**Hand-over note after the customer visit**

An electronics chain wants a lidar robot vacuum cleaner that also wet-wipes, sold under its own label. The buyers are families with hard floors, a few rugs and long hair. It plans on 100,000 a year.

What they need:
- It runs under furniture with 110 mm of clearance. The body is at most 385 mm across, flexible parts excepted, and weighs at most 4.5 kg.
- It holds 450 ml of dirt and 250 ml of water. Both are emptied or filled without tools and without turning the robot over.
- Suction is 3,500 Pa with the inlet closed. It cleans for 150 minutes in everyday use and travels at 0.25 m/s.
- The label rating is 14.4 V, 45 W.
- It cleans along skirting boards and into corners, and crosses 8 mm door strips.
- It stops at stairs, both forward and in reverse. It notices furniture that it touches ahead, and low overhangs. It must not wet rugs.
- Homes are at 5 to 40 °C, with dust, hair and damp floors.
- IEC 60335-2-2 applies. The customer also asks for a V-0 enclosure round battery and boards.

It must fit their existing dock. This gives 20 V, 1.5 A through two sprung contacts, 40 mm above the floor and 61.5° to each side of straight back. They reach bodies from 330 to 385 mm across.

The factory cost should stay under 95 US dollars, tooling included.

The maker is a contract manufacturer of small appliances. It has its own plastics, rubber, sheet-metal and machine shops, board placement and assembly lines. Around it are suppliers of castings, turned parts, extrusions, springs, textiles, cut foam, motors, pumps, sensors and battery packs.

## Design

### What a house does to it

I budget 4.09 kg, or 40 N, so a wheel carries at most 20 N. With a 70 mm tyre, an 8 mm strip puts the load 22.3 mm from the edge: 20 × 22.3 = 0.45 N·m per wheel. Carpet, brushes and cloth may drag with 10 N, or 0.18 N·m per wheel. The other hard cases are hair in the bearings, a jammed brush and a full tank behind the axle.

### Lidar, bin and tank under 110 mm

The lidar from its base to its guard's top takes 38.6 mm. That decides the plan: battery, board and lidar in front, the bin in the middle, fan and tank behind.

| Question | Taken | Weighed against it | Why that loses |
|---|---|---|---|
| Lidar's place | Ahead, over the battery | Over the bin | On a bin lid at 74 mm it reaches 112.6 mm, and blocks the bin |
| Wheels | Swinging arms | Fixed axle | A strip under the mop lifts the tail; fixed tyres could hang 3 mm clear |
| Water | Pump | Gravity wick | It drips when the robot stands still |
| Small drives | Brushed motors, moulded gears | Brushless | Six at an assumed $1.50 extra take $9 of the $95 |

The top lies at 80 mm and the lidar's cap at 97. The beam leaves at 84, through the gap between them.

The 250 ml of water put 0.25 kg about 120 mm behind the axle. Six steel plates, 0.22 kg together and 120 mm ahead of it, nearly cancel that.

### Drives that survive a jam

**Wheels.** A 370 motor drives 11:44, 12:48 and 12:46, or 61:1. Its constant is 14.4 V / 702 rad/s = 0.0205 N·m/A. Limited to 0.77 A, and at 70% efficiency, it gives 0.68 N·m. A strip needs 0.45, but 0.63 together with all the drag, which is close on a guessed efficiency. The last teeth then carry 680 / 18.4 = 37 N, or about 27 MPa on 5.2 mm of face; damp PA6 yields at about 45. The overhung wheel puts about 29 N on a 10 × 19 × 5 ball bearing, which is little for it.

The gearbox is the arm. It drops the axle 28 mm. A spring of about 13 N, 39 mm above the pivot, presses the tyre down with 13 × 39 / 65 = 8 N when the wheel is up, and with about half of that at full drop. A switch feels the drop when the robot is lifted.

**Roller.** It needs 0.06 N·m. A 385 motor through 8.3:1 gives 0.28 at its 3.3 A limit, with a tenth lost in the gears. Its housing floats 6 mm up and 3 down on two skids, so the mouth follows the floor.

**Side brushes.** They need 0.03 N·m. A 320 motor through 32:1 gives 0.15 at 0.2 A, or about 0.13 after losses in the gears. The tips reach 229 mm from the robot's centre, 54 beyond the body, for edges and corners.

**Lidar.** A belt of about 6:1 turns the head, which needs 0.003 N·m; through the belt, the motor stalls at about 0.02. The head's bearing sits in plastic with 0.1 mm of press. Twenty degrees of warming takes 37 × 58e-6 × 20 = 0.04 of it, and the seat's tolerance as much again. That leaves 0.02 before creep and the robot's own heat, so the grip isn't shown: a lip or glue to hold the ring has to be worked out.

### From the floor to the grille

Air and dirt pass the roller and a rubber bellows with a 0.85 mm wall into the bin. The air goes on through a pleated filter and the bought blower, and leaves at the left flank. The bellows lets the housing float without leaking. A flap shuts the bin's inlet when the fan stops.

### Water only where it is wanted

A pump feeds two nozzles with 0.5 mm orifices. Two springs press the mop down with about 4 N. Magnets hold its carrier, and sockets round them take the drag. An ultrasonic sensor finds rugs about 200 mm ahead of the cloth; the pump then stops. The sensor sits 125 mm ahead of the robot's centre, so after 15 mm of stopping the rug is 110 mm away, while the cloth swings out to 144 mm in turns. So the robot backs 40 mm, over floor that it has just crossed, before it turns away.

### Feeling and seeing

The bumper moves 4 mm and trips its switches after 3. The lidar's guard slides 2 mm and trips after about 1.5. The front floor sensors lead the trailing caster by 21.5 mm. At 0.3 m/s, 20 ms of reaction and 5 m/s² of braking take 6 + 9 = 15 mm.

### What the main pieces are made of

An assumed $20,000 mould costs $0.20 a robot in the first year, so nearly all shapes are moulded.

| Pieces | Material | Process |
|---|---|---|
| Chassis, top shell, bottom cover, inlet plate, bumper, front panel, turret, lidar, roller housing and end cap | PC-ABS V0 | Injection moulding |
| Roller guard and core, wheels, fan duct, mop frame | PC-ABS | Injection moulding |
| Lid and its hinge arms, buttons, windows | PC V0 | Injection moulding |
| Bin, tank | PC | Injection moulding |
| Gearcases, arms, wheel covers | PA6-GF30 V0 | Injection moulding |
| Gears | Acetal against PA6 | Injection moulding |
| Caster fork, bin latch, tank release; caster roller | Acetal; PA6 | Injection moulding |
| Tyres; side brushes | TPE; TPU | Overmoulding |
| Bellows, blades, bumper's rubber strip; plug, button domes | NBR; silicone | Rubber moulding |
| Scraper, flap; seals; cloth | NBR; foam; felt | Die cutting |
| Bumper spring; charging pads; ballast | 301; brass; DC01 steel | Stamping |
| Coil springs | 304, spring steel | Coiling |

Moulding asks for drafts of mostly 0.6 to 1°, about 3.5° where the mould's halves shut on each other, and inside radii of about half the wall. The main walls are 3 mm, and bin and tank have 2.6, but for the tank's floor of 2.1.

### One board, many leads

The pack holds 14.4 V × 5.2 Ah = 75 Wh. One main board over it carries charger, computers and the drivers of all motors but the blower's. A small board under the lid has the service socket. Leads to arms and roller hang in bows, so that these drop without pulling. Hoses are 4 mm thick and bend to at least 3.3 diameters.

### Building and cleaning it

The chassis takes caster, floor sensors and ballast first, then wheels, side drives and roller module, then pump, blower, board and lidar. The top shell is finished on the bench, plugged in and screwed on from below. Bumper, battery, bottom cover and brushes follow.

The bin lifts out under the lid, and the tank draws out backward with its mop. For hair, the user turns the robot over, pinches two latches and slides the roller off. The battery lies behind the side brushes and the bottom cover, six screws in all.

### Against the brief

- **Height, width:** met, 97 of 110 and 350 of 385 mm.
- **Mass:** to be weighed, against the budget of 4.09 kg.
- **Dirt:** met. 2,950 mm² × 183 mm, less the lid's finger wells, gives about 515 ml, where 450 are asked.
- **Water:** met. 17,700 mm² × 13.5 mm, and 4,800 mm² × 17.4 mm in the raised rim, less the recesses, give about 300 ml brim-full, for the 250 needed.
- **Emptying and filling:** met. Bin and tank come out by hand while the robot stands.
- **Suction:** the blower gives 4,000 Pa sealed; at the mouth, with the robot held to 45 W and so only about 15 W left to the blower, 3,500 Pa are in doubt and to be tested. They take 23,500 × √(3,500 / 4,000) = 22,000 rpm; if that draws more than 15 W with the inlet closed, a thriftier blower must be found.
- **Run time:** 5.2 Ah / 1.7 A = 183 minutes; the average current is to be tested.
- **Speed:** met. The wheel motors turn at 6,700 rpm, or 0.40 m/s without load at 14.4 V, and the encoders cap this at 0.3. On a nearly empty pack, at 12 V, 0.40 × 12 / 14.4 = 0.33 m/s are left, of which the load takes about 0.05: 0.28, still above 0.25. Motors of 5,600 rpm would fall to about 0.23 there.
- **14.4 V, 45 W:** met, by a limit in the controller. At full suction, blower (35 W) and roller motor (12 W) alone would take 47 W, and the whole robot 4.5 A, or 65 W. Everyday cleaning takes about 24 W. The controller slows the blower until the whole robot stays within 45 W. As all else takes 65 − 35 = 30 W, that leaves the blower about 15 W and, while air flows, little more than half its suction.
- **Skirting boards, corners, 8 mm strips:** to be tested. At full drag only 0.05 N·m of torque is spare, and grip is unproven. If the wheels stall, their current limit must rise and the teeth be reckoned anew.
- **Stairs:** forward, to be tested. After backing, the caster points forward and leaves the sensors only 2.5 mm of lead, so the robot creeps at 0.05 m/s, which stops in 1.3 mm, until the caster trails. Reverse is missed: no floor sensor lies behind the axle, so it may back only over floor that it has just crossed. Floor sensors must be added beside both wheels, 30 mm behind the axle, or twice the stopping distance. Only 9 mm of floor are free there, between bin bay and wheel well, and the sensors used ahead need openings 8.8 mm wide. A narrower sensor, its fixing and the way of its lead past the wheel cover have to be worked out.
- **Touch:** met within the travel above. **Overhangs:** met, by bumper and guard. The bumper's lip rises to 80 mm, level with the front panel. This stands 5.2 mm behind the lip, so that 5.2 − 4 = 1.2 mm are left at full travel. With a lip at 77 mm, an edge 77 to 80 mm up would pass over the bumper and strike the fixed panel.
- **Rugs:** missed along the side or a slanting edge of a rug that was moved since it was mapped, else to be tested. An edge at 45° may be only (125 − 65) × 0.707 = 42 mm from the centre when found. There is one sensor, 65 mm off centre, though the cloth reaches 118 mm to each side, and the mop cannot lift itself. So a first run without the mop maps the rugs, and the user repeats it whenever one is moved. With the mop on, the robot's centre keeps 144 mm, the cloth's farthest reach in turns, plus the map's error from their edges. How closely the one sensor finds these is to be tested. The miss stays open: sensors ahead of both ends of the cloth have to be worked out, or the buyer asked whether mapping anew will do.
- **5 to 40 °C, dust, hair, damp:** to be tested.
- **IEC 60335-2-2:** to be tested. **V-0 enclosure:** met round the battery, by chassis and bottom cover. Round the boards, to be tested: the shell is open behind the bumper and round the lidar, and slotted for the lid's hinges, and the chassis is open at roller, wheels and side brushes. Plain grades there would leave the boards without a V-0 enclosure. So bumper, windows, lidar and its guard, front panel, lid and its hinge arms, roller housing, gearcases, arms and wheel covers are moulded in V-0 grades too. The gaps beside them are to be tested.
- **Dock:** met. The pads lie 40 mm up, at the given angle, on a body 341 mm across there; the dock reaches 330 to 385.
- **$95:** not costed; parts, labour and moulds have to be summed. Brushed motors, moulded gears and a single main board serve it.

The model below doesn't have the floor sensors behind the axle yet, and they hold up its release.

design.py (build123d, millimetres) builds the pieces and their assembly, and ends with product, the parts list, where each made piece names the folder of its shop programs. Its other words: bodies: what moves as one, the first standing still; joins: how the copies of a body hold; joints: a tree, each at 0 in the pose drawn; stops: copies that meet at the end of a range; couples: gears, screws, belts and cables; followers: pushed along until they touch; rolls: how it runs on the floor; springs: their two ends; cables: drawn only; order: each copy with the way it comes from, and how far; show: about six seconds of the product at work; along: threaded on before the wire is fixed; bends: pressed aside as the other moves; limbs: a latch, tab or flap that bends as part of its piece; yearly: how many are made in a year; spec: the ratings, loads, sizes and flows of such a product; drives: what moves each axis; tolerances: datums, sizes and fits that matter, by piece. Part 1 of 5:

FILE: design.py
"""Round lidar vacuuming and mopping robot. The front is toward -y; the robot's left is +x."""
import math

from build123d import *


# ---- Mouldings and screws
WALL, CLEAR_WALL, THIN = 3, 2.6, 1.8
DRAFT, RIB_DRAFT, PIN_DRAFT, LAND = 1, 0.6, 0.75, 4.6
PILOT, CLEAR, BOSS = 2.5, 3.2, 5.8  # for ST2.9 screws
SMALL_PILOT, SMALL_CLEAR, SMALL_BOSS = 1.9, 2.4, 4.6  # for ST2.2 screws
COVE, RIB_COVE, SHUT_DRAFT = 0.5, 0.25, 3.5  # inside radii of walls and ribs, as shares of the wall; the lean of faces along which a mould's halves shut
PRESS, SOFT_PRESS, PIN_PLAY, GLUE_GAP = 0.04, 0.4, 0.05, 0.1  # on the diameter
BEND, HOSE_D = 3.3, 4  # leads and hoses bend to so many diameters

# ---- Skin
R_BODY, Z_TOP, Z_TURRET = 175, 80, 97
R_SKIN, Z_SKIRT, LEAN = 172.4, 21, 3.1
R_TOP, Z_TOP_UNDER, Z_LINING, R_LINING = 163.5, 77.6, 76.7, 160.5
SEAM_Y, SEAM_GAP = -76, 0.5
SHELL_IN, SHELL_FRONT, Z_RIM = 0.8, -9, 79
Z_DECK, R_DECK, Z_TROUGH, R_TROUGH = 76, 144, 72, 154
Z_CEILING = Z_DECK - WALL
NOSE_R, PANEL_R, NOSE_SHIFT = 165, 165.4, 4  # chassis, shell and front panel stand back behind the bumper
NOTCH_W, NOTCH_DEEP, LIFT_R, LIFT_RISE, LIFT_WALL = 42, 3, 45, 1.9, 2.6
WELL_Y, WELL_W, WELL_L, WELL_R, WELL_BEVEL, WELL_STEP, WELL_DEEP = -96.5, 98, 108, 44, 5, 0.4, 1.4
LIDAR_Y = -97.5
CAP_W, CAP_L, CAP_R, Z_CAP = 78, 88, 38, 88.5
SURROUND_W, SURROUND_L, SURROUND_R = 90, 99, 42
CAP_POSTS, CAP_BLADE = [(35, LIDAR_Y - 15), (-35, LIDAR_Y - 15), (0, LIDAR_Y + 41)], 3
TURRET_TRAVEL, TURRET_SPIGOT, Z_WELL, Z_SPIGOT = 2, 4.5, Z_DECK - 0.6, Z_CEILING + 0.6
TURRET_SPRING_X, TURRET_SPRING_Y, TURRET_SPRING_D, TURRET_WIRE = 14, (-62, -54), 4, 0.35
TURRET_SWITCH, Z_TURRET_SWITCH, TURRET_FINGER_X = (-27.2, -48.9), 69.4, -22
BAY_PANEL, BAY_SLOT_X, Z_BAY_PANEL = (38, 88), 18, 63
BUTTON_X, BUTTON_Y, BUTTON_D, BUTTON_TRAVEL = 65.5, -91, 17, 1.1
Z_BUTTON_SEAT, Z_BUTTON_STOP, Z_STEM, Z_BUTTON_TIP = 72, 75.4, 65.4, 63
HINGE_X, HINGE_Y, HINGE_Z, HINGE_W, HINGE_PIN, LID_OPEN = 91.5, -90, 68, 12, 3, 96
NECK_IN, NECK_OUT, NECK_END, NECK_GROOVE, NECK_PITCH = 18.6, 24, -72, 1.8, 3.3
TAIL_R, TAIL_W = 26, 6
GRILLE_Z, GRILLE_PITCH, GRILLE_SLOTS, GRILLE_H, GRILLE_Y = 29, 3.5, 7, 1.7, (30, 67)
FOAM_ANGLE, FOAM_W, FOAM_T = 17, 41, 3  # behind the grilles
PAD_ANGLE, PAD_Z, PAD_W, PAD_H, PAD_T = 28.5, 40, 28, 22, 0.5
PAD_TAB, PAD_TAB_L, PAD_ROOT, PAD_NOTCH = 4, 5, 8.8, 0.8  # notches beside the folded tabs
SERVICE_X, LIGHT_Y, KEY_Y, RESET_Y, KEY_D = 59.5, -70, -62, -51, 7
USB_AT, USB_W, USB_L = (66.5, -35), 23, 11
Z_SERVICE, SERVICE_SCREWS, SERVICE_SOCKET = 65, [(74, -66), (74, -48)], (56.8, -41)
PANEL_SCREWS, Z_PANEL_SEAT = [(114, -84), (-114, -84), (62, -124), (-62, -124)], 71
PANEL_HOLE, PANEL_SLOT, PANEL_CUP = 2.8, 1.2, 6  # room for the shrinkage of panel and shell: coarse holes, and slots for the outer screws
KEY_SWITCH_H, KEY_GAP = 2.5, 0.2  # the PTS810 under the Wi-Fi key
LEAD_FORKS, Z_FORK, FORK_GAP, PAD_LEAD_Y = [(107, 40), (107, -26)], 67, 1.2, 58  # hold the pads' leads under the deck

# ---- Bumper
BUMPER_END, BUMPER_TRAVEL, Z_LIP, Z_FLANGE, R_FLANGE = -14, 4, Z_TOP, 72.3, 158
R_FLANGE_END, FLANGE_END_Y = 155.8, -36
RUBBER_Z = (25, 33.5)
TOP_WINDOW = (45, 6.4, 3.1, 63.5)  # width, height, corner, middle
LOW_WINDOW, WINDOW_RIM = (44.5, 19.5, 5.5, 46.5), 0.9
SIDE_WINDOW, SIDE_WINDOW_ANGLE, PANE_FLANGE = (27, 27, 10, 49.5), -14.5, 1.2
STRIP_ANGLES, STRIP_SCREW_R, Z_STRIP, Z_STRIP_BOSS, R_STRIP = (-28, -54, -80), 167.7, 16.8, 28.5, 159
TOP_PEG, LOW_PEG, NOSE_PEG, PEG_D, BUMPER_SWAY = (156.2, -24), (159, -34), (0, -160.4), 4, 1.5
LEAF_T, LEAF_H, LEAF_Y, LEAF_Z, LEAF_FLAT, LEAF_LEG, LEAF_BEND, LEAF_R = 0.5, 7, -155.2, 29.5, 15, 44, 4, 3
LEAF_SCREW, Z_LEAF_TAB = (0, -147), 40
BUMP_ANGLE, BUMP_R, BUMP_TILT, Z_SWITCH = -31, 159.4, 4, 44  # the levers trip after 3 of the travel

# ---- Subminiature microswitch 13 x 6: its lever's tip stands 7.8 from its holes, trips at 6.4 and bottoms at 5.8
SWITCH_PITCH, SWITCH_T, SWITCH_FREE, SWITCH_PRESSED, SWITCH_PILOT = 6.5, 5.8, 7.8, 6, 1.45
LEVER_HINGE, LEVER_L, LEVER_LIFT, LEVER_TRAVEL = (-5.4, 5.3), 10.8, 12.5, 10.5

# ---- Chassis
Z_UNDER, Z_LEDGE, R_FLOOR, R_LEDGE = 11.4, 21.2, 145, 155
RAMP, RAMP_LIP = 30, 1.4  # one slope lifts the nose onto a sill, from the bumper's edge down over the bottom cover
Z_FLOOR, Z_LEDGE_TOP = Z_UNDER + WALL, Z_LEDGE + 2.6
PACK_L, PACK_W, PACK_Y, Z_PACK_ROOF, BLADES_AT, BLADE_PITCH = 135, 38, -90.5, 52.8, (-26, -68), 2.5
BAY_X, BAY_FRONT, BAY_REAR, Z_BAY, BAY_SLOPE = 100.3, -22, 77.4, 56, 33  # the slope is y + z = BAY_SLOPE
INLET_Y, INLET_W, INLET_H, PLATE_W, PLATE_H, PLATE_T = -3, 77, 26, 110, 38, 1.2
OUTLET_X, SPRUE_Y = 42, 45
RECESS_X, RECESS_Y, HORN_Y, RAIL_X = 136, 79.6, 50, 106.5
Z_LOW_ROOF, Z_HIGH_ROOF, R_STEP = 32.8, 50.4, 145.5
Z_SHELF, Z_HIGH_SHELF = Z_LOW_ROOF + WALL, Z_HIGH_ROOF + WALL
ROOF_COVE = 1.2  # the inside radius where battery and tank lie close
RAIL_OVER, RAIL_DRAFT = 1.4, 3  # how far the rails' windows reach into the tank's recess, and their taper
TOWERS, Z_TOWER = [(55, -141), (-55, -141), (157, 20), (-157, 20), (66, 94), (-52, 122)], 50
FRONT_WALL, APRON, Z_APRON = (-8, -4), (-81, -28), 40.5  # angles on the left side
FLOOR_RIBS, SHELF_RIBS = [(152, 170, 4), (152, 170, 36), (137, 170, 60)], (56, 80, -102)
COVER_SCREWS, Z_COVER = [(50, -117.5), (-50, -117.5), (88, -74), (-88, -74)], 9
CLIFFS, CLIFF_EAR, Z_CLIFF = [(31, -146), (-31, -146), (122, -54), (-122, -54)], 8, 19
CLIFF_LIFTS = (5.6, 5.6, 0, 0)  # the front pair stands over the ramp, 21.5 ahead of the trailing caster
CARPET_AT, CARPET_D = (65, -125), 12
WALL_SENSOR_POST, WALL_SENSOR_PEG, FRONT_SENSOR_POST = (155.5, -24), (154.3, -42), (10, -152)
BALLAST_SCREWS, Z_BALLAST, BALLAST_T, BALLAST_PLATES = [(27, -120), (-27, -120)], 29, 3, 6
BALLAST_X, BALLAST_Y = 56, (-127.5, -113.2)
BOARD_SCREWS, Z_BOARD, BOARD_T = [(x, y) for x in (56, -56) for y in (-78, -104)], 56, 1.6
BOARD_X, BOARD_FRONT, BOARD_REAR, BOARD_NOSE, BOARD_TONGUE = 79, -135, -70, (48, -147), (16.5, -40)
BOARD_RESTS = [(0, -73), (16, -138), (-16, -138)]
SOCKETS = {  # on the main board
    "battery": (BLADES_AT[0], -76.5), "service": (47, -79), "lidar motor": (47, -90), "bin": (47, -98.5), "dock": (47, -107), "blower": (-47, -77.3), "roller": (-47, -89.8), "pump": (-47, -99),
    "speaker": (-47, -106), "turret": (-12.5, -61), "front": (17, -142.5), "carpet": (36, -142.5), "lidar": (-17, -142.5),
    **{f"{hand} {name}": (s * x, y) for hand, s in (("left", 1), ("right", -1)) for name, (x, y) in {
        "wall": (74.5, -78), "floor": (74.5, -87), "drop": (74.5, -95.5), "wheel": (74.5, -105.5), "brush": (74.5, -115.5), "nose": (27, -142.5), "bump": (57, -130.5)}.items()}}
BIN_SENSOR_AT, BIN_MAGNET, SPEAKER_AT, SPEAKER_D = (90, 88), (84.5, 45.6), (-127, 66.5), 20
PUMP_AT, PUMP_EARS, Z_HOSE, Z_DRIP, Z_NOZZLE = (-80, 95), [(-60, 93), (-78, 110)], 58, 26, 10

# ---- Caster
CASTER_Y, CASTER_TRAIL, CASTER_D, CASTER_W, CASTER_AXLE, AXLE_PRESS = -134, 9.5, 20, 15, 3, 0.08
CASTER_WELL, Z_CASTER, Z_SLEEVE, STEM_D = 42, 24.5, 38, 8
SKID_D, SKID_SHIFT, Z_SKID, Z_DOME, CASTER_AXLE_L = 22, 8.6, 5, 16, 24

# ---- Gears: (module, teeth of the pinion, teeth of the wheel)
WHEEL_STAGES = [(0.5, 11, 44), (0.6, 12, 48), (0.8, 12, 46)]
SIDE_STAGES = [(0.5, 11, 62), (0.5, 11, 62)]
ROLLER_STAGES = [(0.7, 14, 44), (0.7, 14, 37)]
PRESSURE, SHIFT, BACKLASH, GEAR_RIM = 20, 0.35, 0.12, 1.5
GATE_GROOVE = (3.6, 0.5)  # width and depth of the groove in a cover, in which a gear's gate vestige runs
GEAR_PIN, GEAR_PIN_L, ARM_PIN_L, PIN_SPARE = 2, 18, 14, 0.6  # ISO 2338; the sockets take the longest pin that it allows

# ---- Wheel modules; places are (y, z), and depths run outward from the motor's face
ARM_X, ARM_DEEP, ARM_DROP = 133, 13.4, 25
TYRE_D, TYRE_W, RIM_D, RIM_TAPER, WHEEL_X, LUGS = 70, 18, 62, 0.4, 123, 20
AXLE, PIVOT, WHEEL_MOTOR = (0, TYRE_D / 2), (-65, 26), (-52, 47)
PIVOT_D, PIVOT_X, PIVOT_L, SEAT_X, SEAT_L, SEAT_SCREW_Y = 4, 102, 40, (105.2, 138.6), 8.6, -71.5
PIVOT_BOSS, PIVOT_BORE, PIVOT_CAP_T, PIVOT_KEY = 24.1, 4.1, 3, 1.8
ARM_SCREWS = [(-46, 25.5), (-24, 19.4), (18, 52), (-36, 56.6)]
SPRING_EYE, SPRING_POST_Y, SPRING_D, SPRING_WIRE = (-60, 65), 33, 6.5, 0.8
SPRING_X = ARM_X + ARM_DEEP - 1.1
SPRING_FROM, SPRING_TO = SPRING_EYE[0] + 0.5, SPRING_POST_Y + 2.7  # the crowns of its hooks
STOP_PEG_D, STOP_PEG_Y = 5, -47
FENDER_SCREWS, Z_FENDER, Z_ARM_STOP = [(107.6, -10), (116, 43), (145, 43)], 44, 56.4
FENDER_X, FENDER_FOOT_Y, STOP_RIB_X, LEAD_TABS, Z_LEAD_TAB = WHEEL_X - TYRE_W / 2 - 3, 26.5, 139.2, (2, 18), 62
DROP_SWITCH, Z_DROP_SWITCH, FIN_R, FIN_L = (115.2, -73), 17.2, 1.2, 16
MOTOR_D, MOTOR_HOLES, MOTOR_SHAFT, SHAFT_FLAT = 24.4, 17, 2, 0.3  # 300, 320 and 370 cans
HEX, HEX_END = 7, -12.4

ROLLER, ROLLER_D, ROLLER_X, CORE_D = (-30, 20), 40.6, (-77, 80), 21
HOOD_R, HOOD_X, Z_HOOD, MOUTH = 23.3, (-81, 91), 7, 32
ROLLER_SLIDE = 5.6  # how far the roller is pushed off its hexagon to take it out
TRUNNION, TRUNNION_D, HOOD_ARM_X, FLOAT, DROOP = (-84, Z_UNDER + 2.5), 5, (71.2, 74.2), 6.4, 3
ARM_RIB_Y = {1: -53.8, -1: -55.4}  # the right one stands on a screw's boss
KEEPER_X, ROLLER_BAY_X, ROLLER_PIN, STRIP_FOOT, STRIP_GROOVE, CORE_SPRUE = 81.9, 97.2, -4, 4.4, 1.5, -3
ROLLER_MOTOR, BIG_MOTOR_D, BIG_MOTOR_HOLES, BIG_MOTOR_SHAFT = (-47.5, 53.6), 27.7, 16, 2.3  # 385 can
ROLLER_CASE_DEEP, ROLLER_CASE_SCREWS = 11.4, [(-25, 44), (-52, 30)]
ROLLER_COVER_SCREWS = [(-49.5, 17), (-15.5, 31.5), (-35, 58.5)]
VEE, GUARD_HOOK_X, GUARD_HOOK_W, Z_GUARD_CATCH, SKID_X = 4, 54, 12, 10, 74.5
GUARD_Y, GUARD_BARB = (ROLLER[0] - HOOD_R - 1.3, 1.3), 0.75  # the edges of the housing's catches
SCRAPER_TOP, SCRAPER_W, SCRAPER_T = (ROLLER[0] + MOUTH / 2 + 3, 8.3), 11.6, 0.8

# ---- Side brushes
BRUSH_X, BRUSH_Y, BRUSH_R, BRUSH_ARM, BRUSH_KNEE, BRUSH_DIP, Z_BRUSH_ARM = 107, -96, 85, 38, 27, 14, 6.2
BRUSH_POSE, TUFT_D, TUFT_ROOT, STRAND_D, STRAND_PITCH, TUFT_LANDS = (7, 158), 3, 30, 0.9, 1.3, 62
Z_BUSH, BUSH_L, Z_BRUSH_HUB = 12.5, 12, 12.3
SIDE_CASE_ANGLE, Z_SIDE_CASE, Z_SIDE_PIN, Z_SIDE_COVER, SIDE_EARS, SMALL_HEX = 225.5, 24, 18.2, 35.2, (-21.6, 39.8), 4.8

# ---- Lidar
LIDAR_POSTS = [(x, y) for x in (38, -38) for y in (-80, -108)]
Z_LIDAR, Z_LIDAR_BEARING, LIDAR_LAND, LIDAR_MOTOR, Z_PULLEY = 64.9, 60.5, 2.5, (30, -50), 68.5
LIDAR_BORE, LIDAR_RING, LIDAR_PRESS = 25, 37, 0.1  # a 6805 bearing, whose moulded seats still grip it warm and cold
Z_ROTOR, Z_BELT, Z_HEAD, Z_HEAD_TOP, HEAD_R, DRUM_R, PULLEY_R, BELT_D = 67.9, 70.4, 71.4, 93, 32, 30.2, 4.3, 1.5
HEAD_SCREW_X, RANGER_SCREW, Z_RANGER, Z_BEAM, OPTICS_X, LIDAR_SLOT = 26, (15, -15.5), 76, 84, 11, 7

# ---- Air path
FAN_Y, FAN_ANGLE, Z_FAN, FAN_H, FAN_R, FAN_EYE = 118, -28, 53.4, 15.6, 38, 30
FAN_EARS, FAN_EAR_R, Z_FAN_EAR = (165, 208, 335), 45, 58
SPOUT_OFFSET, SPOUT_END, SPOUT_W, SPOUT_H, EXHAUST_L = 30, 44, 22, 12.6, 96
PLENUM, PLENUM_WALL = [(120, 125), (120, 49.4), (150.2, 49.4), (157.8, 24.4), (175, 24.4)], 2.2  # shuts the duct's mouth in with the left grille
Z_DUCT, DUCT_SCREWS, Z_DUCT_EAR = 51.3, [(33, 122), (-33, 122)], 44
BELLOWS_T, BELLOWS_FOLD, BELLOWS_CREST, FLAP_T = 0.85, 4.5, -4.2, 0.5
BIN_X, BIN_FRONT, BIN_REAR, Z_BIN, BIN_SLOPE, BIN_HOOK_Y, Z_BIN_CATCH = 94, -19.6, 74.8, 70, 37.2, 27, 56.6
BIN_HINGE, KNUCKLE_D, KNUCKLE_L, BIN_PIN, BIN_OPEN, BIN_INNER_SLOPE = (-BIN_X - 3.5, Z_BIN), 4.8, 6, 2, 102, BIN_SLOPE + 3.2
BIN_PIN_ENDS, BIN_HOOK_W = (-14, 69), 17.4
GASKET_T, Z_BIN_LID = 2, Z_BIN + 1.4
FILTER_W, FILTER_T, FILTER_H, FILTER_Y = 120, 12, 53, 60
Z_LATCH, LATCH_Y, Z_FINGER = 64, -31, 71.8

# ---- Tank and mop
TANK_X, TANK_Y, TANK_HORN_Y, TANK_HORN_X = 135, 86, 56, 103.2
Z_TANK, Z_TANK_SEAM, Z_TANK_LOW, Z_TANK_HIGH = Z_FLOOR, 16.5, 32.6, 50
RELEASE_X, RELEASE_TRAVEL, Z_RELEASE_FLOOR, RELEASE_POST_Y, Z_RELEASE_TAB, Z_RELEASE_POST = 21, 3.4, 29.8, 151.5, 40, 47.5
RELEASE_SPRING_D, RELEASE_WIRE, HOOK_Y, HOOK_H, HOOK_RAMP = 7, 0.55, 160, 3.6, 25
RELEASE_SPRING_Y, Z_RELEASE_SPRING, RELEASE_RAIL = 164.2, (Z_RELEASE_FLOOR - 1.2, 36.5), (19.7, 161.5, 164.5)
PORT_AT, PORT_Z, PORT_D, Z_PICKUP = (-112, 53), 22, 6.4, 17.9
FILLER_D, PLUG_TAB, TETHER_L, STUD_D, VENTS = 14, 22, 24, 4, [(62, 144), (-62, 144)]
FILLER_R, FILLER_ANGLE, Z_FILLER, PLUG_WELL, SCOOP_AT = 158, 53, Z_TANK_HIGH - 2, (30, 63.5), (152, 44)  # on top of the left wing, so that the tank fills to its roof
NOZZLES, MAGNETS = [(50, 82.8), (-50, 82.8)], [(75, 104), (-75, 104), (0, 128)]
MOP_R, MOP_Y, CLOTH_T, MOP_T, Z_MAGNET = 144, 76, 3, 2.4, Z_TANK + 1.2
Z_MOP, Z_CARRIER, MOP_DROP, MOP_RISE = CLOTH_T, Z_TANK - 2.2, 1.5, 2.2
MOP_POSTS, MOP_SPRINGS, MOP_SPRING_D, MOP_WIRE = [(58, 118), (-58, 118), (0, 97)], [(38, 103), (-38, 103)], 8, 0.5
Z_MOP_CUP, Z_MOP_SPRING = Z_MOP + MOP_T + MOP_RISE, (Z_MOP + MOP_T, Z_CARRIER + 1)
Z_MOP_POST = Z_MOP_CUP + 2 + MOP_DROP
TAPES, TAPE_L, TAPE_W, TAPE_T = [(-72, 99), (72, 99), (0, 126)], 60, 16, 1

CUT, KEEP = Mode.SUBTRACT, Mode.INTERSECT
SIDES = (1, -1)


# ---- Plane geometry
def sin(angle):
    return math.sin(math.radians(angle))


def cos(angle):
    return math.cos(math.radians(angle))


def tan(angle):
    return math.tan(math.radians(angle))


def polar(r, angle, at=(0, 0)):
    return at[0] + r * cos(angle), at[1] + r * sin(angle)


def bearing_to(a, b):
    return math.degrees(math.atan2(b[1] - a[1], b[0] - a[0]))


def swung(point, centre, angle):
    return polar(math.dist(point, centre), bearing_to(centre, point) + angle, centre)


def knee(a, ra, b, rb, side):
    """The point that lies ra from a and rb from b."""
    d = math.dist(a, b)
    return polar(ra, bearing_to(a, b) + side * math.degrees(math.acos((ra**2 + d**2 - rb**2) / (2 * ra * d))), a)


def both(spots):
    return [(s * x, y) for x, y in spots for s in SIDES]


def skin(z, inset=0):
    """Radius of the leaning side wall at height z."""
    return R_SKIN - inset - (z - Z_SKIRT) * tan(LEAN)


def closed(turns):
    """A face bounded by corners (point,) and arcs (start, middle, end), joined by straight lines."""
    edges = []
    for turn, after in zip(turns, turns[1:] + turns[:1]):
        if len(turn) == 3:
            edges.append(Edge.make_three_point_arc(*turn))
        if math.dist(turn[-1], after[0]) > 1e-6:
            edges.append(Edge.make_line(turn[-1], after[0]))
    return Face(Wire(edges))


def poly(*corners):
    """A polygon of (x, y), or (x, y, radius) for a rounded corner."""
    turns = []
    for before, corner, after in zip(corners[-1:] + corners, corners, corners[1:] + corners[:1]):
        if len(corner) == 2 or not corner[2]:
            turns.append((corner[:2],))
            continue
        back, on = bearing_to(corner, before), bearing_to(corner, after)
        half = ((on - back + 180) % 360 - 180) / 2
        leg, crown = corner[2] / abs(tan(half)), corner[2] / abs(sin(half)) - corner[2]
        turns.append((polar(leg, back, corner), polar(crown, back + half, corner), polar(leg, on, corner)))
    return closed(turns)


def rect(x0, x1, y0, y1, r=0):
    x0, x1 = sorted((x0, x1))
    return poly((x0, y0, r), (x1, y0, r), (x1, y1, r), (x0, y1, r))


def oblong(at, w, h, r=0):
    return rect(at[0] - w / 2, at[0] + w / 2, at[1] - h / 2, at[1] + h / 2, r)


def disc(at, d):
    return Face(Wire.make_circle(d / 2, Plane((*at, 0))))


def hexagon(across):
    return poly(*[polar(across / 2 / cos(30), 60 * k) for k in range(6)])


def flatted(d):
    """A motor's shaft with its flat, which faces +x."""
    return disc((0, 0), d) - rect(d / 2 - SHAFT_FLAT, d, -d, d)


def hull(*circles, grow=0):
    """The taut outline round circles (x, y, r), listed anticlockwise."""
    normals = [bearing_to(a, b) - math.degrees(math.acos((a[2] - b[2]) / math.dist(a[:2], b[:2]))) for a, b in zip(circles, circles[1:] + circles[:1])]
    turns = []
    for c, start, end in zip(circles, normals[-1:] + normals, normals):
        sweep = (end - start) % 360
        turns.append(tuple(polar(c[2] + grow, start + sweep * k / 2, c) for k in range(3)) if c[2] + grow else (c[:2],))
    return closed(turns)


def mirrored(outline):
    return [outline, outline.mirror(Plane.YZ)]


# ---- Features; those that return nothing work on the part being built
def prism(outline, z0, z1, draft=0, on=Plane.XY):
    """An outline drawn out from z0 to z1; with draft it narrows toward z1."""
    face = outline.faces()[0].moved(Pos(0, 0, z0))
    solid = Solid.extrude(face, (0, 0, z1 - z0))
    if draft:
        walls = [f for f in solid.faces() if abs(f.normal_at().Z) < 0.5]
        solid = solid.draft(walls, Plane((0, 0, z0), z_dir=(0, 0, z1 - z0)), draft)
    return solid.moved(on.location)


def turned(profile, at=(0, 0), start=0, sweep=360):
    """A profile in (radius, z), revolved about the upright through at."""
    return Solid.revolve(profile.moved(Plane.XZ.location), sweep, Axis.Z).moved(Pos(*at) * Rot(0, 0, start))


def pad(outlines, z0, z1, draft=RIB_DRAFT, on=Plane.XY, mode=Mode.ADD):
    add([prism(o, z0, z1, draft, on) for o in (outlines if type(outlines) is list else [outlines])], mode=mode)


def pocket(outlines, z0, z1, draft=RIB_DRAFT, on=Plane.XY):
    pad(outlines, z0, z1, draft, on, CUT)


def edges_at(shape, z):
    return shape.edges().filter_by(Plane.XY).filter_by_position(Axis.Z, z - 0.01, z + 0.01)


def rounded(solid, z, r):
    """A solid with its edges at the height z rounded; cut from a piece, it leaves a cove."""
    return solid.fillet(r, edges_at(solid, z))


def coved(solid, mouth, r):
    """A hollow with all its edges rounded, but those of its mouth at that height."""
    return solid.fillet(r, solid.edges() - edges_at(solid, mouth))


def rooted(solid, z, r, way=1):
    """What stands of a wall or boss above the level z (with way = -1, below it), with a fillet at its root."""
    floor = prism(rect(-250, 250, -250, 250), z, z - way * 60)
    joined = floor + solid
    return joined.fillet(r, [edge for edge in edges_at(joined, z) if edge not in floor.edges()]) - floor


def roots(outlines, z0, z1, level, r, within=None):
    """Rounds the roots of walls padded from z0 to z1, where they leave a level; within an outline, if one is given."""
    way = math.copysign(1, z1 - z0)
    feet = [rooted(prism(o, z0, z1, RIB_DRAFT), level, r, way) for o in (outlines if type(outlines) is list else [outlines])]
    add([foot & prism(within, level, z1) for foot in feet] if within else feet)


def turn(profile, at=(0, 0), start=0, sweep=360, mode=Mode.ADD):
    add(turned(profile, at, start, sweep), mode=mode)


def bosses(spots, z0, z1, d=BOSS, on=Plane.XY):
    """Drafted round bosses, d across at their free end z1."""
    pad([disc(at, d + 2 * abs(z1 - z0) * tan(DRAFT)) for at in spots], z0, z1, DRAFT, on)


def holes(spots, z0, z1, d, draft=0, on=Plane.XY):
    pocket([disc(at, d) for at in spots], z0, z1, draft, on)


def pilots(spots, z0, z1, d=PILOT, on=Plane.XY):
    """Cored holes for thread-forming screws, with their mouths at z0."""
    holes(spots, z0, z1, d, PIN_DRAFT, on)


def seat(d, z0, z1, at=(0, 0), lead=0.4, land=LAND, draft=2):
    """A bore from its mouth z0 to z1: a lead-in chamfer, a drafted part if it is deep, and a straight land."""
    way, run = math.copysign(1, z1 - z0), abs(z1 - z0) - lead - land
    flare, taper = (run * tan(draft), [(d / 2, z1 - way * land)]) if run > 0.5 else (0, [])
    turn(poly((0, z0), (d / 2 + flare + lead, z0), (d / 2 + flare, z0 + way * lead), *taper, (d / 2, z1), (0, z1)), at, mode=CUT)


def hex_socket(across, z0, z1):
    """A socket from its mouth z0 down to z1, with a lead-in."""
    pocket(hexagon(across + 0.1), z0, z1)
    pocket(hexagon(across + 0.7), z0, z0 - 0.35, 45)


def shaft_bore(d, z0, z1):
    """A bore with a flat and a lead-in, for a motor's shaft."""
    pocket(flatted(d - PRESS), z0, z1, 0)
    holes([(0, 0)], z0, z0 + 0.25, d + 0.3, 45)


def radial(angle, r, z):
    """An upright plane at radius r whose normal points outward."""
    return Plane((*polar(r, angle), z), x_dir=(-sin(angle), cos(angle), 0), z_dir=(cos(angle), sin(angle), 0))


def on_skin(angle, z, inset=0):
    """The plane that touches the leaning side wall."""
    return Plane(radial(angle, skin(z, inset), z).location * Rot(-LEAN, 0, 0))


def slope_plane(level):
    """The plane y + z = level, with its origin on the inlet's axis."""
    lift = (level - BAY_SLOPE) / 2
    return Plane((0, INLET_Y + lift, BAY_SLOPE - INLET_Y + lift), x_dir=(1, 0, 0), z_dir=(0, 1, 1))


def under_slope(level):
    return prism(poly((-60, -20), (level + 20, -20), (-60, level + 60)), -200, 200, on=Plane.YZ)


def drum(inset, z0=10, z1=Z_TOP):
    """All that lies within the side wall, less inset."""
    return turned(poly((0, z0), (skin(z0, inset), z0), (skin(z1, inset), z1), (0, z1)), start=90)


def behind_nose(z0, z1):
    """What chassis and shell give up to the bumper's travel."""
    return prism(rect(-200, 200, -200, SHELL_FRONT) - disc((0, NOSE_SHIFT), 2 * NOSE_R), z0, z1)


def nose_walls(start, end):
    """A stretch of the inner wall behind the bumper, on each side."""
    ring = disc((0, NOSE_SHIFT), 2 * NOSE_R - 1) - disc((0, NOSE_SHIFT), 2 * NOSE_R - 7)
    return mirrored(ring & poly((0, 0), polar(220, start), polar(220, end)))


def peg_slots(peg):
    """Diamonds: a blow on the flank slides the bumper back along their sides, and presses the near switch as far as one on the nose."""
    (x, y), r = peg, PEG_D / 2 + 0.05
    return mirrored(hull((x, y, r), (x + BUMPER_SWAY, y + BUMPER_SWAY, r), (x, y + BUMPER_TRAVEL, r), (x - BUMPER_SWAY, y + BUMPER_SWAY, r)))


def slot(at, d, long):
    """A round-ended slot that runs from at along y."""
    return hull((*at, d / 2), (at[0], at[1] + long, d / 2))


def plenum_wall():
    room = poly(*PLENUM, (175, 125))
    return room - poly(*[(x + PLENUM_WALL, y + PLENUM_WALL) for x, y in PLENUM], (180, 130))


def switch_place(side, at, z, angle=0):
    """A microswitch on its posts; those on the right lie on their other side."""
    return Pos(side * at[0], at[1], z + SWITCH_T / 2) * Rot(0, 0, side * angle) * Rot(0, 90 - 90 * side, 0) * Pos(0, 0, -SWITCH_T / 2)


# ---- Gear geometry
def centres(stage):
    return stage[0] * (stage[1] + stage[2]) / 2


def ratio(stages):
    return math.prod(wheel / pinion for _, pinion, wheel in stages)


def teeth(module, count, shift):
    """An involute spur outline with a tooth on +x."""
    pitch = module * count / 2
    base, root, tip = pitch * cos(PRESSURE), pitch + module * (shift - 1.25), pitch + module * (shift + 0.95)
    involute = lambda r: math.tan(a := math.acos(base / r)) - a
    thick = module * (math.pi / 2 + 2 * shift * tan(PRESSURE)) - BACKLASH / 2
    half = lambda r: math.degrees(thick / 2 / pitch + involute(pitch) - involute(max(r, base)))
    flank = [root, (root + tip) / 2, tip]
    turns = []
    for k in range(count):
        turns.append(tuple(polar(r, 360 * k / count - half(r)) for r in flank))
        turns.append(tuple(polar(r, 360 * k / count + half(r)) for r in flank[::-1]))
    return closed(turns)


def pinion_teeth(stage):
    return teeth(stage[0], stage[1], SHIFT)


def wheel_teeth(stage):
    return teeth(stage[0], stage[2], -SHIFT)


def rim_radius(stage):
    """The middle of the rim under a wheel's teeth."""
    return stage[0] * (stage[2] / 2 - 1.25 - SHIFT) - GEAR_RIM / 2


def web(stage, hub):
    """The ring between a wheel's hub and its rim."""
    return disc((0, 0), 2 * rim_radius(stage) - GEAR_RIM) - disc((0, 0), hub)


def gate_groove(stage, at, face):
    """Cuts the groove in a cover's inner face that clears the gate on a wheel's rim."""
    r, (wide, deep) = rim_radius(stage), GATE_GROOVE
    turn(poly((r - wide / 2, face), (r + wide / 2, face), (r + wide / 2 - deep, face + deep), (r - wide / 2 + deep, face + deep)), at, mode=CUT)


def phases(spots, stages, last=0):
    """How each shaft of a train is turned so that its teeth mesh, from the motor to the output."""
    angles = [last]
    for (_, pinion, wheel), driver, driven in reversed(list(zip(stages, spots, spots[1:]))):
        line = bearing_to(driven, driver)
        angles.insert(0, line + 180 + 180 / pinion - (angles[0] - line) * wheel / pinion)
    return angles


# ---- Places that follow from the sizes
WHEEL_GEAR_2 = polar(centres(WHEEL_STAGES[2]), 172, AXLE)
WHEEL_GEAR_1 = knee(WHEEL_GEAR_2, centres(WHEEL_STAGES[1]), WHEEL_MOTOR, centres(WHEEL_STAGES[0]), 1)
ARM_PINS = [(WHEEL_GEAR_1, 1.1, ARM_PIN_L), (WHEEL_GEAR_2, -2.3, GEAR_PIN_L)]  # place, depth of the socket's floor, length
WHEEL_TRAIN = [WHEEL_MOTOR, WHEEL_GEAR_1, WHEEL_GEAR_2, AXLE]
WHEEL_MOTOR_TURN = bearing_to(WHEEL_MOTOR, WHEEL_GEAR_1) + 90
WHEEL_MOTOR_SCREWS = [polar(s * MOTOR_HOLES / 2, WHEEL_MOTOR_TURN, WHEEL_MOTOR) for s in SIDES]
STOP_PEG = swung((STOP_PEG_Y, Z_FLOOR + STOP_PEG_D / 2), PIVOT, ARM_DROP)
ROLLER_GEAR = knee(ROLLER, centres(ROLLER_STAGES[1]), ROLLER_MOTOR, centres(ROLLER_STAGES[0]), 1)
ROLLER_TRAIN = [(-y, z) for y, z in (ROLLER_MOTOR, ROLLER_GEAR, ROLLER)]
ROLLER_MOTOR_TURN = bearing_to(*ROLLER_TRAIN[:2]) + 90
ROLLER_MOTOR_SCREWS = [polar(s * BIG_MOTOR_HOLES / 2, ROLLER_MOTOR_TURN, ROLLER_TRAIN[0]) for s in SIDES]
SIDE_GEAR = (centres(SIDE_STAGES[0]), 0)
SIDE_EAR_SPOTS = both([polar(u, SIDE_CASE_ANGLE, (BRUSH_X, BRUSH_Y)) for u in SIDE_EARS])
STRIP_SCREWS = both([polar(STRIP_SCREW_R, a) for a in STRIP_ANGLES])
FILLER_AT = polar(FILLER_R, FILLER_ANGLE)
FAN_SCREWS = [polar(FAN_EAR_R, a, (0, FAN_Y)) for a in FAN_EARS]
SEAT_SCREWS = both([(x, SEAT_SCREW_Y) for x in SEAT_X])
CLIFF_SCREWS = [(x, y + CLIFF_EAR) for x, y in CLIFFS]
SWITCH_PLACES = [switch_place(s, *where) for where in ((polar(BUMP_R, BUMP_ANGLE), Z_SWITCH, BUMP_ANGLE - 90 + BUMP_TILT), (DROP_SWITCH, Z_DROP_SWITCH)) for s in SIDES]
SWITCH_PLACES.append(Pos(*TURRET_SWITCH, Z_TURRET_SWITCH) * Rot(180, 0, 0))
SWITCH_HOLES = [[tuple((place * Pos(s * SWITCH_PITCH / 2, 0)).position)[:2] for s in SIDES] for place in SWITCH_PLACES]  # for the screw and the peg
SWITCH_POSTS = [(*spots, z) for spots, z in zip(SWITCH_HOLES, (Z_SWITCH, Z_SWITCH, Z_DROP_SWITCH, Z_DROP_SWITCH))]
TURRET_FINGER = (TURRET_FINGER_X, TURRET_SWITCH[1] - SWITCH_FREE - 1.3)
KEEPERS = both([(KEEPER_X, TRUNNION[0])])
DROP_FIN = swung((DROP_SWITCH[1] + SWITCH_PRESSED + FIN_R - 0.1, Z_DROP_SWITCH + 2), PIVOT, ARM_DROP)
ARM_PLANES = {s: Plane((s * ARM_X, 0, 0), x_dir=(0, s, 0), z_dir=(s, 0, 0)) for s in SIDES}
ROLLER_PLANE = Plane((HOOD_X[0], 0, 0), x_dir=(0, -1, 0), z_dir=(-1, 0, 0))
PAD_PLANES = [on_skin(a, PAD_Z, SHELL_IN + PAD_T) for a in (PAD_ANGLE, 180 - PAD_ANGLE)]
FOAM_PLANES = [on_skin(a, GRILLE_Z + (GRILLE_SLOTS - 1) * GRILLE_PITCH / 2, SHELL_IN + WALL + FOAM_T) for a in (FOAM_ANGLE, 180 - FOAM_ANGLE)]
SPOUT_PLANE = Plane(Pos(0, FAN_Y, Z_FAN) * Rot(0, 0, FAN_ANGLE) * Plane((0, SPOUT_OFFSET, FAN_H / 2), x_dir=(0, 1, 0), z_dir=(1, 0, 0)).location)
FRONT = Plane.XZ


# ---- Chassis and covers
def tank_recess(grow):
    x, rail = RECESS_X + grow, RAIL_X - grow
    return poly((-x, HORN_Y - grow), (-rail, HORN_Y - grow), (-rail, RECESS_Y - grow / 2), (rail, RECESS_Y - grow / 2), (rail, HORN_Y - grow), (x, HORN_Y - grow), (x, 190),
        (-x, 190))


def high_recess(grow):
    return rect(-RECESS_X - grow, RECESS_X + grow, RECESS_Y + 4 - grow, 190) - disc((0, 0), 2 * (R_STEP - grow))


def ramp(r):
    """Height of the slope under the nose at radius r."""
    return Z_UNDER + (r - R_FLOOR) * tan(RAMP)


def underside():
    """The ramp and ledge round the chassis' floor."""
    return turned(poly((R_FLOOR - 3, ramp(R_FLOOR - 3)), (R_FLOOR - 3, 5), (200, 5), (200, Z_LEDGE), (R_LEDGE, Z_LEDGE), (R_LEDGE - 0.4, ramp(R_LEDGE - 0.4))), start=90)


def tank_hollows():
    """The low and the high part of the tank's recess; the roofs are coved, but for the edges of the rails' windows."""
    low, high = prism(tank_recess(0), Z_UNDER, Z_LOW_ROOF, RIB_DRAFT), prism(high_recess(0), Z_UNDER, Z_HIGH_ROOF, RIB_DRAFT)
    corners = [edge for edge in edges_at(low, Z_LOW_ROOF) if abs(abs(edge.center().X) - RAIL_X) > 1]
    return [low.fillet(ROOF_COVE, corners), rounded(high, Z_HIGH_ROOF, ROOF_COVE)]


def rail_windows():
    """They taper below the recess' roof, where the mould's halves shut along them."""
    window = lambda less: mirrored(rect(BAY_X + 1.3 + less, RAIL_X + RAIL_OVER - less, HORN_Y + 0.4 + less, RECESS_Y + RAIL_OVER - less))
    at_roof = window((Z_BAY - Z_LOW_ROOF) * tan(RIB_DRAFT))
    return [prism(high, Z_BAY, Z_LOW_ROOF, RIB_DRAFT) + prism(low, Z_LOW_ROOF, Z_FLOOR, RAIL_DRAFT) for high, low in zip(window(0), at_roof)]


def before_bay():
    """All that lies ahead of the bin bay, whose front leans for the mould's halves to shut along it."""
    top = BAY_FRONT - 2.4
    return prism(poly((top, Z_BAY), (top - (Z_BAY - Z_UNDER) * tan(SHUT_DRAFT), Z_UNDER), (-60, Z_UNDER), (-60, Z_BAY)), -200, 200, on=Plane.YZ)


def arm_hoods():
    """They stand over the roller's arms, and end in a leaning face."""
    end = prism(rect(-100, 100, -100, -69.6), Z_UNDER, 20.6, SHUT_DRAFT)
    return [prism(o, Z_UNDER, 20.6, RIB_DRAFT) & end for o in mirrored(rect(69, HOOD_ARM_X[1] + 2.4, TRUNNION[0] - 5.6, -64))]


def roller_hollows():
    """The hollows under the chassis that open to one side, for the roller and its arms."""
    arms = mirrored(rect(HOOD_ARM_X[0] - 0.4, HOOD_ARM_X[1] + 0.4, TRUNNION[0] - 3.4, -64))
    throat = prism(rect(-BAY_X + 0.4, BAY_X - 0.4, BAY_FRONT - 8, 30), Z_UNDER, Z_TOP, RIB_DRAFT) & under_slope(BAY_SLOPE - 3)
    flanks = [edge for edge in throat.edges() if abs(edge.tangent_at().dot(slope_plane(BAY_SLOPE).y_dir)) > 0.9]
    return [throat.fillet(COVE * WALL, flanks) - before_bay(), *[prism(arm, Z_UNDER, TRUNNION[1] + TRUNNION_D / 2 + 14 * tan(FLOAT), RIB_DRAFT) for arm in arms]]


def battery_niche(grow=0):
    """Takes the socket on the pack's rear face."""
    return rect(BLADES_AT[0] - 8.6 - grow, BLADES_AT[0] + 8.6 + grow, PACK_Y + PACK_W / 2 - 1, BLADES_AT[1] + 3.1 + grow, 1)


def battery_way():
    """A notch in the niche's corner, for the connector and its leads."""
    return prism(oblong((BLADES_AT[0], BLADES_AT[1] + 2.4), 12.3, 10.3, 1.2), Z_PACK_ROOF, Z_PACK_ROOF - 6, SHUT_DRAFT)

def make_chassis():
    pack, pack_box = oblong((0, PACK_Y), PACK_L + 1.4, PACK_W + 1.4), oblong((0, PACK_Y), PACK_L + 6.8, PACK_W + 6.2, 4)
    caster_well, cove = disc((0, CASTER_Y), CASTER_WELL + 2 * WALL), COVE * WALL
    bay_box = rect(-BAY_X - 2.6, BAY_X + 2.6, BAY_FRONT - 11, BAY_REAR + 2.8, 5)
    shelf_ribs = [rect(x - 1.1, x + 1.1, BAY_REAR + 1, math.sqrt(R_STEP**2 - x**2) - 1) for x in SHELF_RIBS]
    (side_x, side_y), (inner_x, rear_y), (outer_x, _) = FENDER_SCREWS
    rear_webs = mirrored(poly((BAY_X + 1.5, HORN_Y - WALL), (inner_x - 2.2, HORN_Y - WALL), (inner_x - 2.2, rear_y), (inner_x + 2.2, rear_y), (inner_x + 2.2, HORN_Y - 0.5),
        (BAY_X + 1.5, HORN_Y - 0.5)))
    with BuildPart() as chassis:
        turn(poly((0, Z_UNDER), (175, Z_UNDER), (175, Z_LEDGE_TOP), (R_LEDGE - 2.8, Z_LEDGE_TOP), (R_LEDGE - 3.1, ramp(R_LEDGE + 2.5)), (R_FLOOR - 0.8, Z_FLOOR),
            (0, Z_FLOOR)), start=90)
        turn(rect(R_FLOOR - RAMP_LIP - 0.5, R_FLOOR + 1, ramp(R_FLOOR - RAMP_LIP), Z_UNDER + 1.5), start=206, sweep=128)  # a lip shields the bottom cover's edge
        # Housings that rise from the floor: battery, caster, roller arms, bin bay, tank
        pad(pack_box, Z_UNDER, Z_PACK_ROOF)
        pad(caster_well, Z_UNDER, Z_CASTER + 3.2)
        add(arm_hoods())
        pad(mirrored(rect(HOOD_ARM_X[1], HOOD_ARM_X[1] + 7.4, TRUNNION[0] - 4.7, TRUNNION[0] + 4.7)), Z_UNDER, 19.2)
        add(prism(bay_box, Z_UNDER, Z_BAY, RIB_DRAFT) - before_bay())
        pad(tank_recess(WALL), Z_UNDER, Z_SHELF)
        pad(high_recess(WALL + 0.4), Z_UNDER, Z_HIGH_SHELF)
        pad(mirrored(rect(150.8, 153.4, -56, HORN_Y - 8)), Z_UNDER, Z_FENDER - 4)  # wheel wells' outer walls
        pad(mirrored(rect(150.8, 153.4, -19, 12)), Z_UNDER, Z_BAY + 8)
        pad(mirrored(rect(150.8, 153.4, FENDER_FOOT_Y, HORN_Y - 8)), Z_UNDER, Z_FENDER)  # bear the wheel covers' feet
        pad(mirrored(rect(ROLLER_BAY_X + 0.4, ROLLER_BAY_X + 2.6, -64, BAY_FRONT - 1)), Z_UNDER, 23)  # ribs beside the roller
        pad(mirrored(rect(ROLLER_BAY_X + 2, BAY_X + 1.8, BAY_FRONT - 7.4, BAY_FRONT - 1)), Z_UNDER, 23)  # where they meet the bay
        pad(nose_walls(*FRONT_WALL), Z_LEDGE, Z_BAY)  # behind the bumper's ends
        pad([rect(s * x0, s * x1, y - 1.1, y + 1.1) for s in SIDES for x0, x1, y in FLOOR_RIBS], Z_UNDER, Z_LEDGE_TOP + 4)
        pad(shelf_ribs, Z_SHELF - 1, Z_HIGH_ROOF)
        bosses(TOWERS, Z_UNDER, Z_TOWER, 10)
        bosses(KEEPERS, Z_UNDER, 19.2, SMALL_BOSS)
        pad(plenum_wall() - tank_recess(1), Z_UNDER, Z_HIGH_SHELF)
        pad(poly((152, 33), (156, 33), (153.4, HORN_Y - 8), (152, HORN_Y - 8)), Z_UNDER, Z_FENDER)  # where it meets the wheel well's wall
        pad((plenum_wall() & tank_recess(2)) - high_recess(1), Z_SHELF - 1, Z_HIGH_SHELF)
        # Fillets at their roots, on the floor and on the shelf
        roots(pack_box, Z_UNDER, Z_PACK_ROOF, Z_FLOOR, cove, rect(-69, 69, -120, PACK_Y))
        roots(caster_well, Z_UNDER, Z_CASTER + 3.2, Z_FLOOR, cove)
        for flank in mirrored(rect(BAY_X + 1, BAY_X + 8, BAY_FRONT - 2, HORN_Y - 1)):
            roots(bay_box, Z_UNDER, Z_BAY, Z_FLOOR, cove, flank)
        roots(bay_box, Z_UNDER, Z_BAY, Z_SHELF, cove, rect(-BAY_X + 3, BAY_X - 3, BAY_REAR + 1, BAY_REAR + 8))
        roots(high_recess(WALL + 0.4), Z_UNDER, Z_HIGH_SHELF, Z_SHELF, cove, rect(-RECESS_X, RECESS_X, HORN_Y, R_STEP + 2))
        roots(shelf_ribs, Z_SHELF - 1, Z_HIGH_ROOF, Z_SHELF, RIB_COVE * WALL)
        # Their hollows
        add(rounded(prism(disc((0, CASTER_Y), CASTER_WELL), Z_UNDER - 1, Z_CASTER + 0.8, RIB_DRAFT), Z_CASTER + 0.8, cove), mode=CUT)
        pocket(rect(-9, 9, -R_LEDGE - 2, -R_FLOOR), Z_UNDER, Z_LEDGE)
        add(tank_hollows() + roller_hollows(), mode=CUT)
        pocket(mirrored(rect(HOOD_ARM_X[1], HOOD_ARM_X[1] + 5.4, TRUNNION[0] - 2.7, TRUNNION[0] + 2.7)), Z_UNDER, TRUNNION[1] + 2.7)
        bay = prism(rect(-BAY_X, BAY_X, BAY_FRONT, BAY_REAR, 3), Z_BAY, Z_FLOOR, RIB_DRAFT)
        add(coved(bay - under_slope(BAY_SLOPE), Z_BAY, cove), mode=CUT)
        pocket(rect(-ROLLER_BAY_X, ROLLER_BAY_X, -68, BAY_FRONT), Z_UNDER, Z_FLOOR, 0)  # the roller's opening
        pad(battery_niche(2.4), Z_UNDER, Z_PACK_ROOF)
        add(coved(prism(pack, Z_UNDER, Z_PACK_ROOF - WALL, RIB_DRAFT), Z_UNDER, ROOF_COVE), mode=CUT)
        pocket(battery_niche(), Z_UNDER, Z_PACK_ROOF - WALL)
        pocket(oblong((0, INLET_Y - 0.7), INLET_W + 10, 24.6, 3), 18, Z_BAY - 5, 0)  # the inlet
        add(rail_windows(), mode=CUT)  # rails for the tank
        pocket(rect(-OUTLET_X - 0.3, OUTLET_X + 0.3, BAY_REAR - 2, BAY_REAR + 4.6), Z_BAY, Z_SHELF)  # the outlet
        wheel_well = poly((112, -39), (ARM_X - 2, -39), (ARM_X - 2, -68), (ARM_X + 2.2, -68), (ARM_X + 2.2, -57), (150.6, -57), (150.6, 38), (112, 38))
        pocket(mirrored(wheel_well), Z_UNDER, Z_LEDGE_TOP, 0)
        # Posts and bosses
        bosses([(0, CASTER_Y)], Z_CASTER + 1, Z_SLEEVE, STEM_D + 4)
        bosses([(0, CASTER_Y)], Z_CASTER + 1, Z_CASTER, STEM_D + 4)
        bosses(both([FRONT_SENSOR_POST]), Z_CASTER + 1, Z_SWITCH, BOSS)  # they also keep the bumper's spring square
        bosses([LEAF_SCREW], Z_CASTER + 1, Z_LEAF_TAB)
        bosses(BALLAST_SCREWS, Z_UNDER, Z_BALLAST)
        bosses(BOARD_SCREWS, Z_PACK_ROOF, Z_BOARD)
        bosses(BOARD_RESTS[:1], Z_PACK_ROOF, Z_BOARD, 3)
        bosses(BOARD_RESTS[1:], Z_CASTER + 1, Z_BOARD, 3.6)
        bosses(LIDAR_POSTS, Z_PACK_ROOF, Z_LIDAR)
        bosses(both(FENDER_SCREWS + [WALL_SENSOR_POST]), Z_UNDER, Z_FENDER, BOSS - 0.4)
        bosses(both([WALL_SENSOR_PEG]), Z_UNDER, Z_FENDER - 3, 4)
        bosses(both([WALL_SENSOR_PEG]), Z_FENDER - 3, Z_FENDER, 1.75)
        pad(mirrored(rect(BAY_X + 1.5, side_x, side_y - 2.2, side_y + 2.2)), Z_UNDER, Z_FENDER - 1)  # webs from their posts to the walls
        pad(rear_webs, Z_UNDER, Z_SHELF)
        for web_plan, beside in zip(rear_webs, mirrored(rect(BAY_X + 1.5, RECESS_X, rear_y, HORN_Y - 1.5))):
            roots(web_plan, Z_UNDER, Z_SHELF, Z_FLOOR, cove, beside)
        pad(mirrored(hull((outer_x, rear_y, 2.2), (RECESS_X + 1.2, HORN_Y - 2.4, 1.6))), Z_UNDER, Z_SHELF)
        bosses(SIDE_EAR_SPOTS, Z_UNDER, Z_SIDE_CASE)
        bosses(COVER_SCREWS, Z_UNDER, 22)
        bosses([CARPET_AT], Z_UNDER, 20, CARPET_D + 3.2)
        bosses(FAN_SCREWS, Z_SHELF, Z_FAN_EAR)
        bosses(DUCT_SCREWS, Z_SHELF, Z_DUCT_EAR)
        bosses(PUMP_EARS + [BIN_SENSOR_AT], Z_SHELF, Z_SHELF + 6)
        bosses([SPEAKER_AT], Z_SHELF, Z_SHELF + 3, SPEAKER_D + 3)
        for screw_at, peg_at, top in SWITCH_POSTS:
            bosses([screw_at, peg_at], Z_UNDER, top, 4)
            pad(hull((*screw_at, 1.2), (*peg_at, 1.2)), Z_UNDER, top)
            bosses([peg_at], top, top + 4, 1.75)
            pilots([screw_at], top, top - 4.8, SWITCH_PILOT)
        for at, screw_at, lift in zip(CLIFFS, CLIFF_SCREWS, CLIFF_LIFTS):
            bosses([screw_at], Z_UNDER, Z_CLIFF + lift, SMALL_BOSS)
            pilots([screw_at], Z_CLIFF + lift, Z_CLIFF + lift - 5.8, SMALL_PILOT)
            pocket(oblong(at, 16.8, 8.8, 1), Z_UNDER - 1, Z_CLIFF + lift)
        # Seats of the wheel arms' pivot shafts, with keys for their caps
        seats = both([(SEAT_X[0] - 0.9, PIVOT[0]), (SEAT_X[1] + 0.9, PIVOT[0])])
        pad([oblong(at, SEAT_L, 8.4) for at in seats], Z_UNDER, PIVOT[1] + PIVOT_D / 2)
        bosses(SEAT_SCREWS, Z_UNDER, PIVOT[1] + PIVOT_D / 2, BOSS - 0.4)
        pad([oblong((x, PIVOT[0] + 3.2), PIVOT_KEY, 1.6) for x, _ in SEAT_SCREWS], PIVOT[1] + PIVOT_D / 2, PIVOT[1] + PIVOT_D / 2 + 2.5)
        pocket([oblong(at, SEAT_L - 3.6, 4.8) for at in seats], Z_UNDER, PIVOT[1] - PIVOT_D / 2 - THIN)
        pocket(mirrored(rect(PIVOT_X - 0.2, PIVOT_X + PIVOT_L + 0.2, PIVOT[0] - 2.07, PIVOT[0] + 2.07)), PIVOT[1] + 2, PIVOT[1] - 2)
        # Underside and rim
        add(underside(), mode=CUT)
        add(drum(SHELL_IN + WALL + 0.4), mode=KEEP)
        add(behind_nose(Z_UNDER, Z_LEDGE_TOP), mode=CUT)
        # Holes
        holes(TOWERS, Z_UNDER, Z_TOWER - WALL, 6.8, RIB_DRAFT)
        holes(TOWERS, Z_TOWER - WALL, Z_TOWER, CLEAR)
        holes([(0, CASTER_Y)], Z_CASTER, Z_SLEEVE, STEM_D + 0.25, DRAFT)
        for spots, top, deep in [(both([FRONT_SENSOR_POST, WALL_SENSOR_POST] + FENDER_SCREWS), Z_FENDER, 12), ([LEAF_SCREW], Z_LEAF_TAB, 11), (BALLAST_SCREWS, Z_BALLAST, 12),
                                 (LIDAR_POSTS, Z_LIDAR, 11), (SIDE_EAR_SPOTS, Z_SIDE_CASE, 8), (FAN_SCREWS, Z_FAN_EAR, 12),
                                 (DUCT_SCREWS, Z_DUCT_EAR, 8.8), (SEAT_SCREWS, PIVOT[1] + 2, 8), (COVER_SCREWS, Z_UNDER, -8.4)]:
            pilots(spots, top, top - deep)
        for spots, top, deep in [(BOARD_SCREWS, Z_BOARD, 5.5), (PUMP_EARS + [BIN_SENSOR_AT], Z_SHELF + 6, 6), (KEEPERS, Z_UNDER, -6.3)]:
            pilots(spots, top, top - deep, SMALL_PILOT)
        seat(CARPET_D + GLUE_GAP, 20, Z_UNDER - 1, CARPET_AT)
        seat(SPEAKER_D + GLUE_GAP, Z_SHELF + 3, Z_SHELF, SPEAKER_AT)
        holes(both([(BRUSH_X, BRUSH_Y)]), Z_UNDER - 1, Z_SIDE_CASE, 14.6, RIB_DRAFT)
        holes(NOZZLES + [PORT_AT], Z_LOW_ROOF, Z_SHELF + cove, 4 + GLUE_GAP)
        holes(NOZZLES + [PORT_AT], Z_LOW_ROOF - ROOF_COVE, Z_LOW_ROOF, 5.4, DRAFT)  # seats for their collars in the cove
        pocket(peg_slots(LOW_PEG), Z_LEDGE, Z_LEDGE_TOP, 0)
        pocket(rect(-7, 7, 152.6, HOOK_Y + 0.3), Z_HIGH_ROOF, Z_HIGH_SHELF, 0)  # takes the tank's hooks
        add(battery_way(), mode=CUT)
        bosses([(0, SPRUE_Y)], Z_UNDER, ramp(R_FLOOR - RAMP_LIP), 9)  # its own sprue is cut off here
        holes([(0, SPRUE_Y)], Z_FLOOR, Z_FLOOR - 0.4, 9)  # clears the bin's sprue mark
    return chassis.part


def make_bottom_cover():
    edge, high = R_FLOOR - RAMP_LIP - 0.8, ramp(R_FLOOR - RAMP_LIP) + 0.1
    with BuildPart() as cover:
        turn(poly((0, Z_UNDER), (edge, Z_UNDER), (edge, high), (edge - (high - Z_COVER) / tan(RAMP), Z_COVER), (0, Z_COVER)), start=90)
        pad(rect(-150, 150, -160, -62), Z_UNDER, Z_COVER, 25, mode=KEEP)
        holes([(0, CASTER_Y)], Z_COVER, Z_UNDER, CASTER_WELL + 1)
        holes(both([(BRUSH_X, BRUSH_Y)]), Z_COVER, Z_UNDER, 27)
        holes([CARPET_AT], Z_COVER, Z_UNDER, CARPET_D + 1)
        holes(KEEPERS, Z_COVER, Z_UNDER, 8.8)
        for at in COVER_SCREWS:
            turn(poly((0, Z_COVER), (2.8, Z_COVER), (CLEAR / 2, Z_COVER + 1.2), (CLEAR / 2, Z_UNDER), (0, Z_UNDER)), at, mode=CUT)
    return cover.part


def well(grow=0):
    return oblong((0, WELL_Y), WELL_W + 2 * grow, WELL_L + 2 * grow, WELL_R + grow)


def shell_openings():
    """Where the shell's skirt is left out: behind the bumper, and for the tank."""
    front = poly((-190, 10), (SHELL_FRONT + 0.8, 10), (SHELL_FRONT - 0.1, Z_TROUGH), (SHELL_FRONT, Z_TROUGH), (SHELL_FRONT + 0.2, Z_TOP), (-190, Z_TOP))
    return [prism(front, -190, 190, on=Plane.YZ) - prism(disc((0, NOSE_SHIFT), 2 * NOSE_R), Z_TROUGH - WALL - 0.5, Z_TOP),
            prism(rect(-RECESS_X - 0.4, RECESS_X + 0.4, 60, 200), Z_SKIRT, Z_HIGH_ROOF, RIB_DRAFT)]


def pin_seats():
    """Their flanks lean, for the steel that forms them crosses the hinges' slots."""
    floor = HINGE_Z - HINGE_PIN / 2
    flanks = prism(oblong((0, HINGE_Y), 300, HINGE_PIN + 1.1), Z_DECK, floor, SHUT_DRAFT)
    return [prism(o, Z_DECK, floor, RIB_DRAFT) & flanks for o in mirrored(oblong((HINGE_X, HINGE_Y), 20.6, 6))]


def tab_slots():
    """For a charging pad's tabs, as seen from the flank."""
    return [oblong((polar(skin(PAD_Z, 2), PAD_ANGLE)[1], PAD_Z + s * (PAD_H / 2 - 1.6)), PAD_TAB + 3.4, 1.8) for s in SIDES]


def service_opening(less):
    return oblong((0, 0), USB_W - less, USB_L - less, (USB_L - less) / 2)
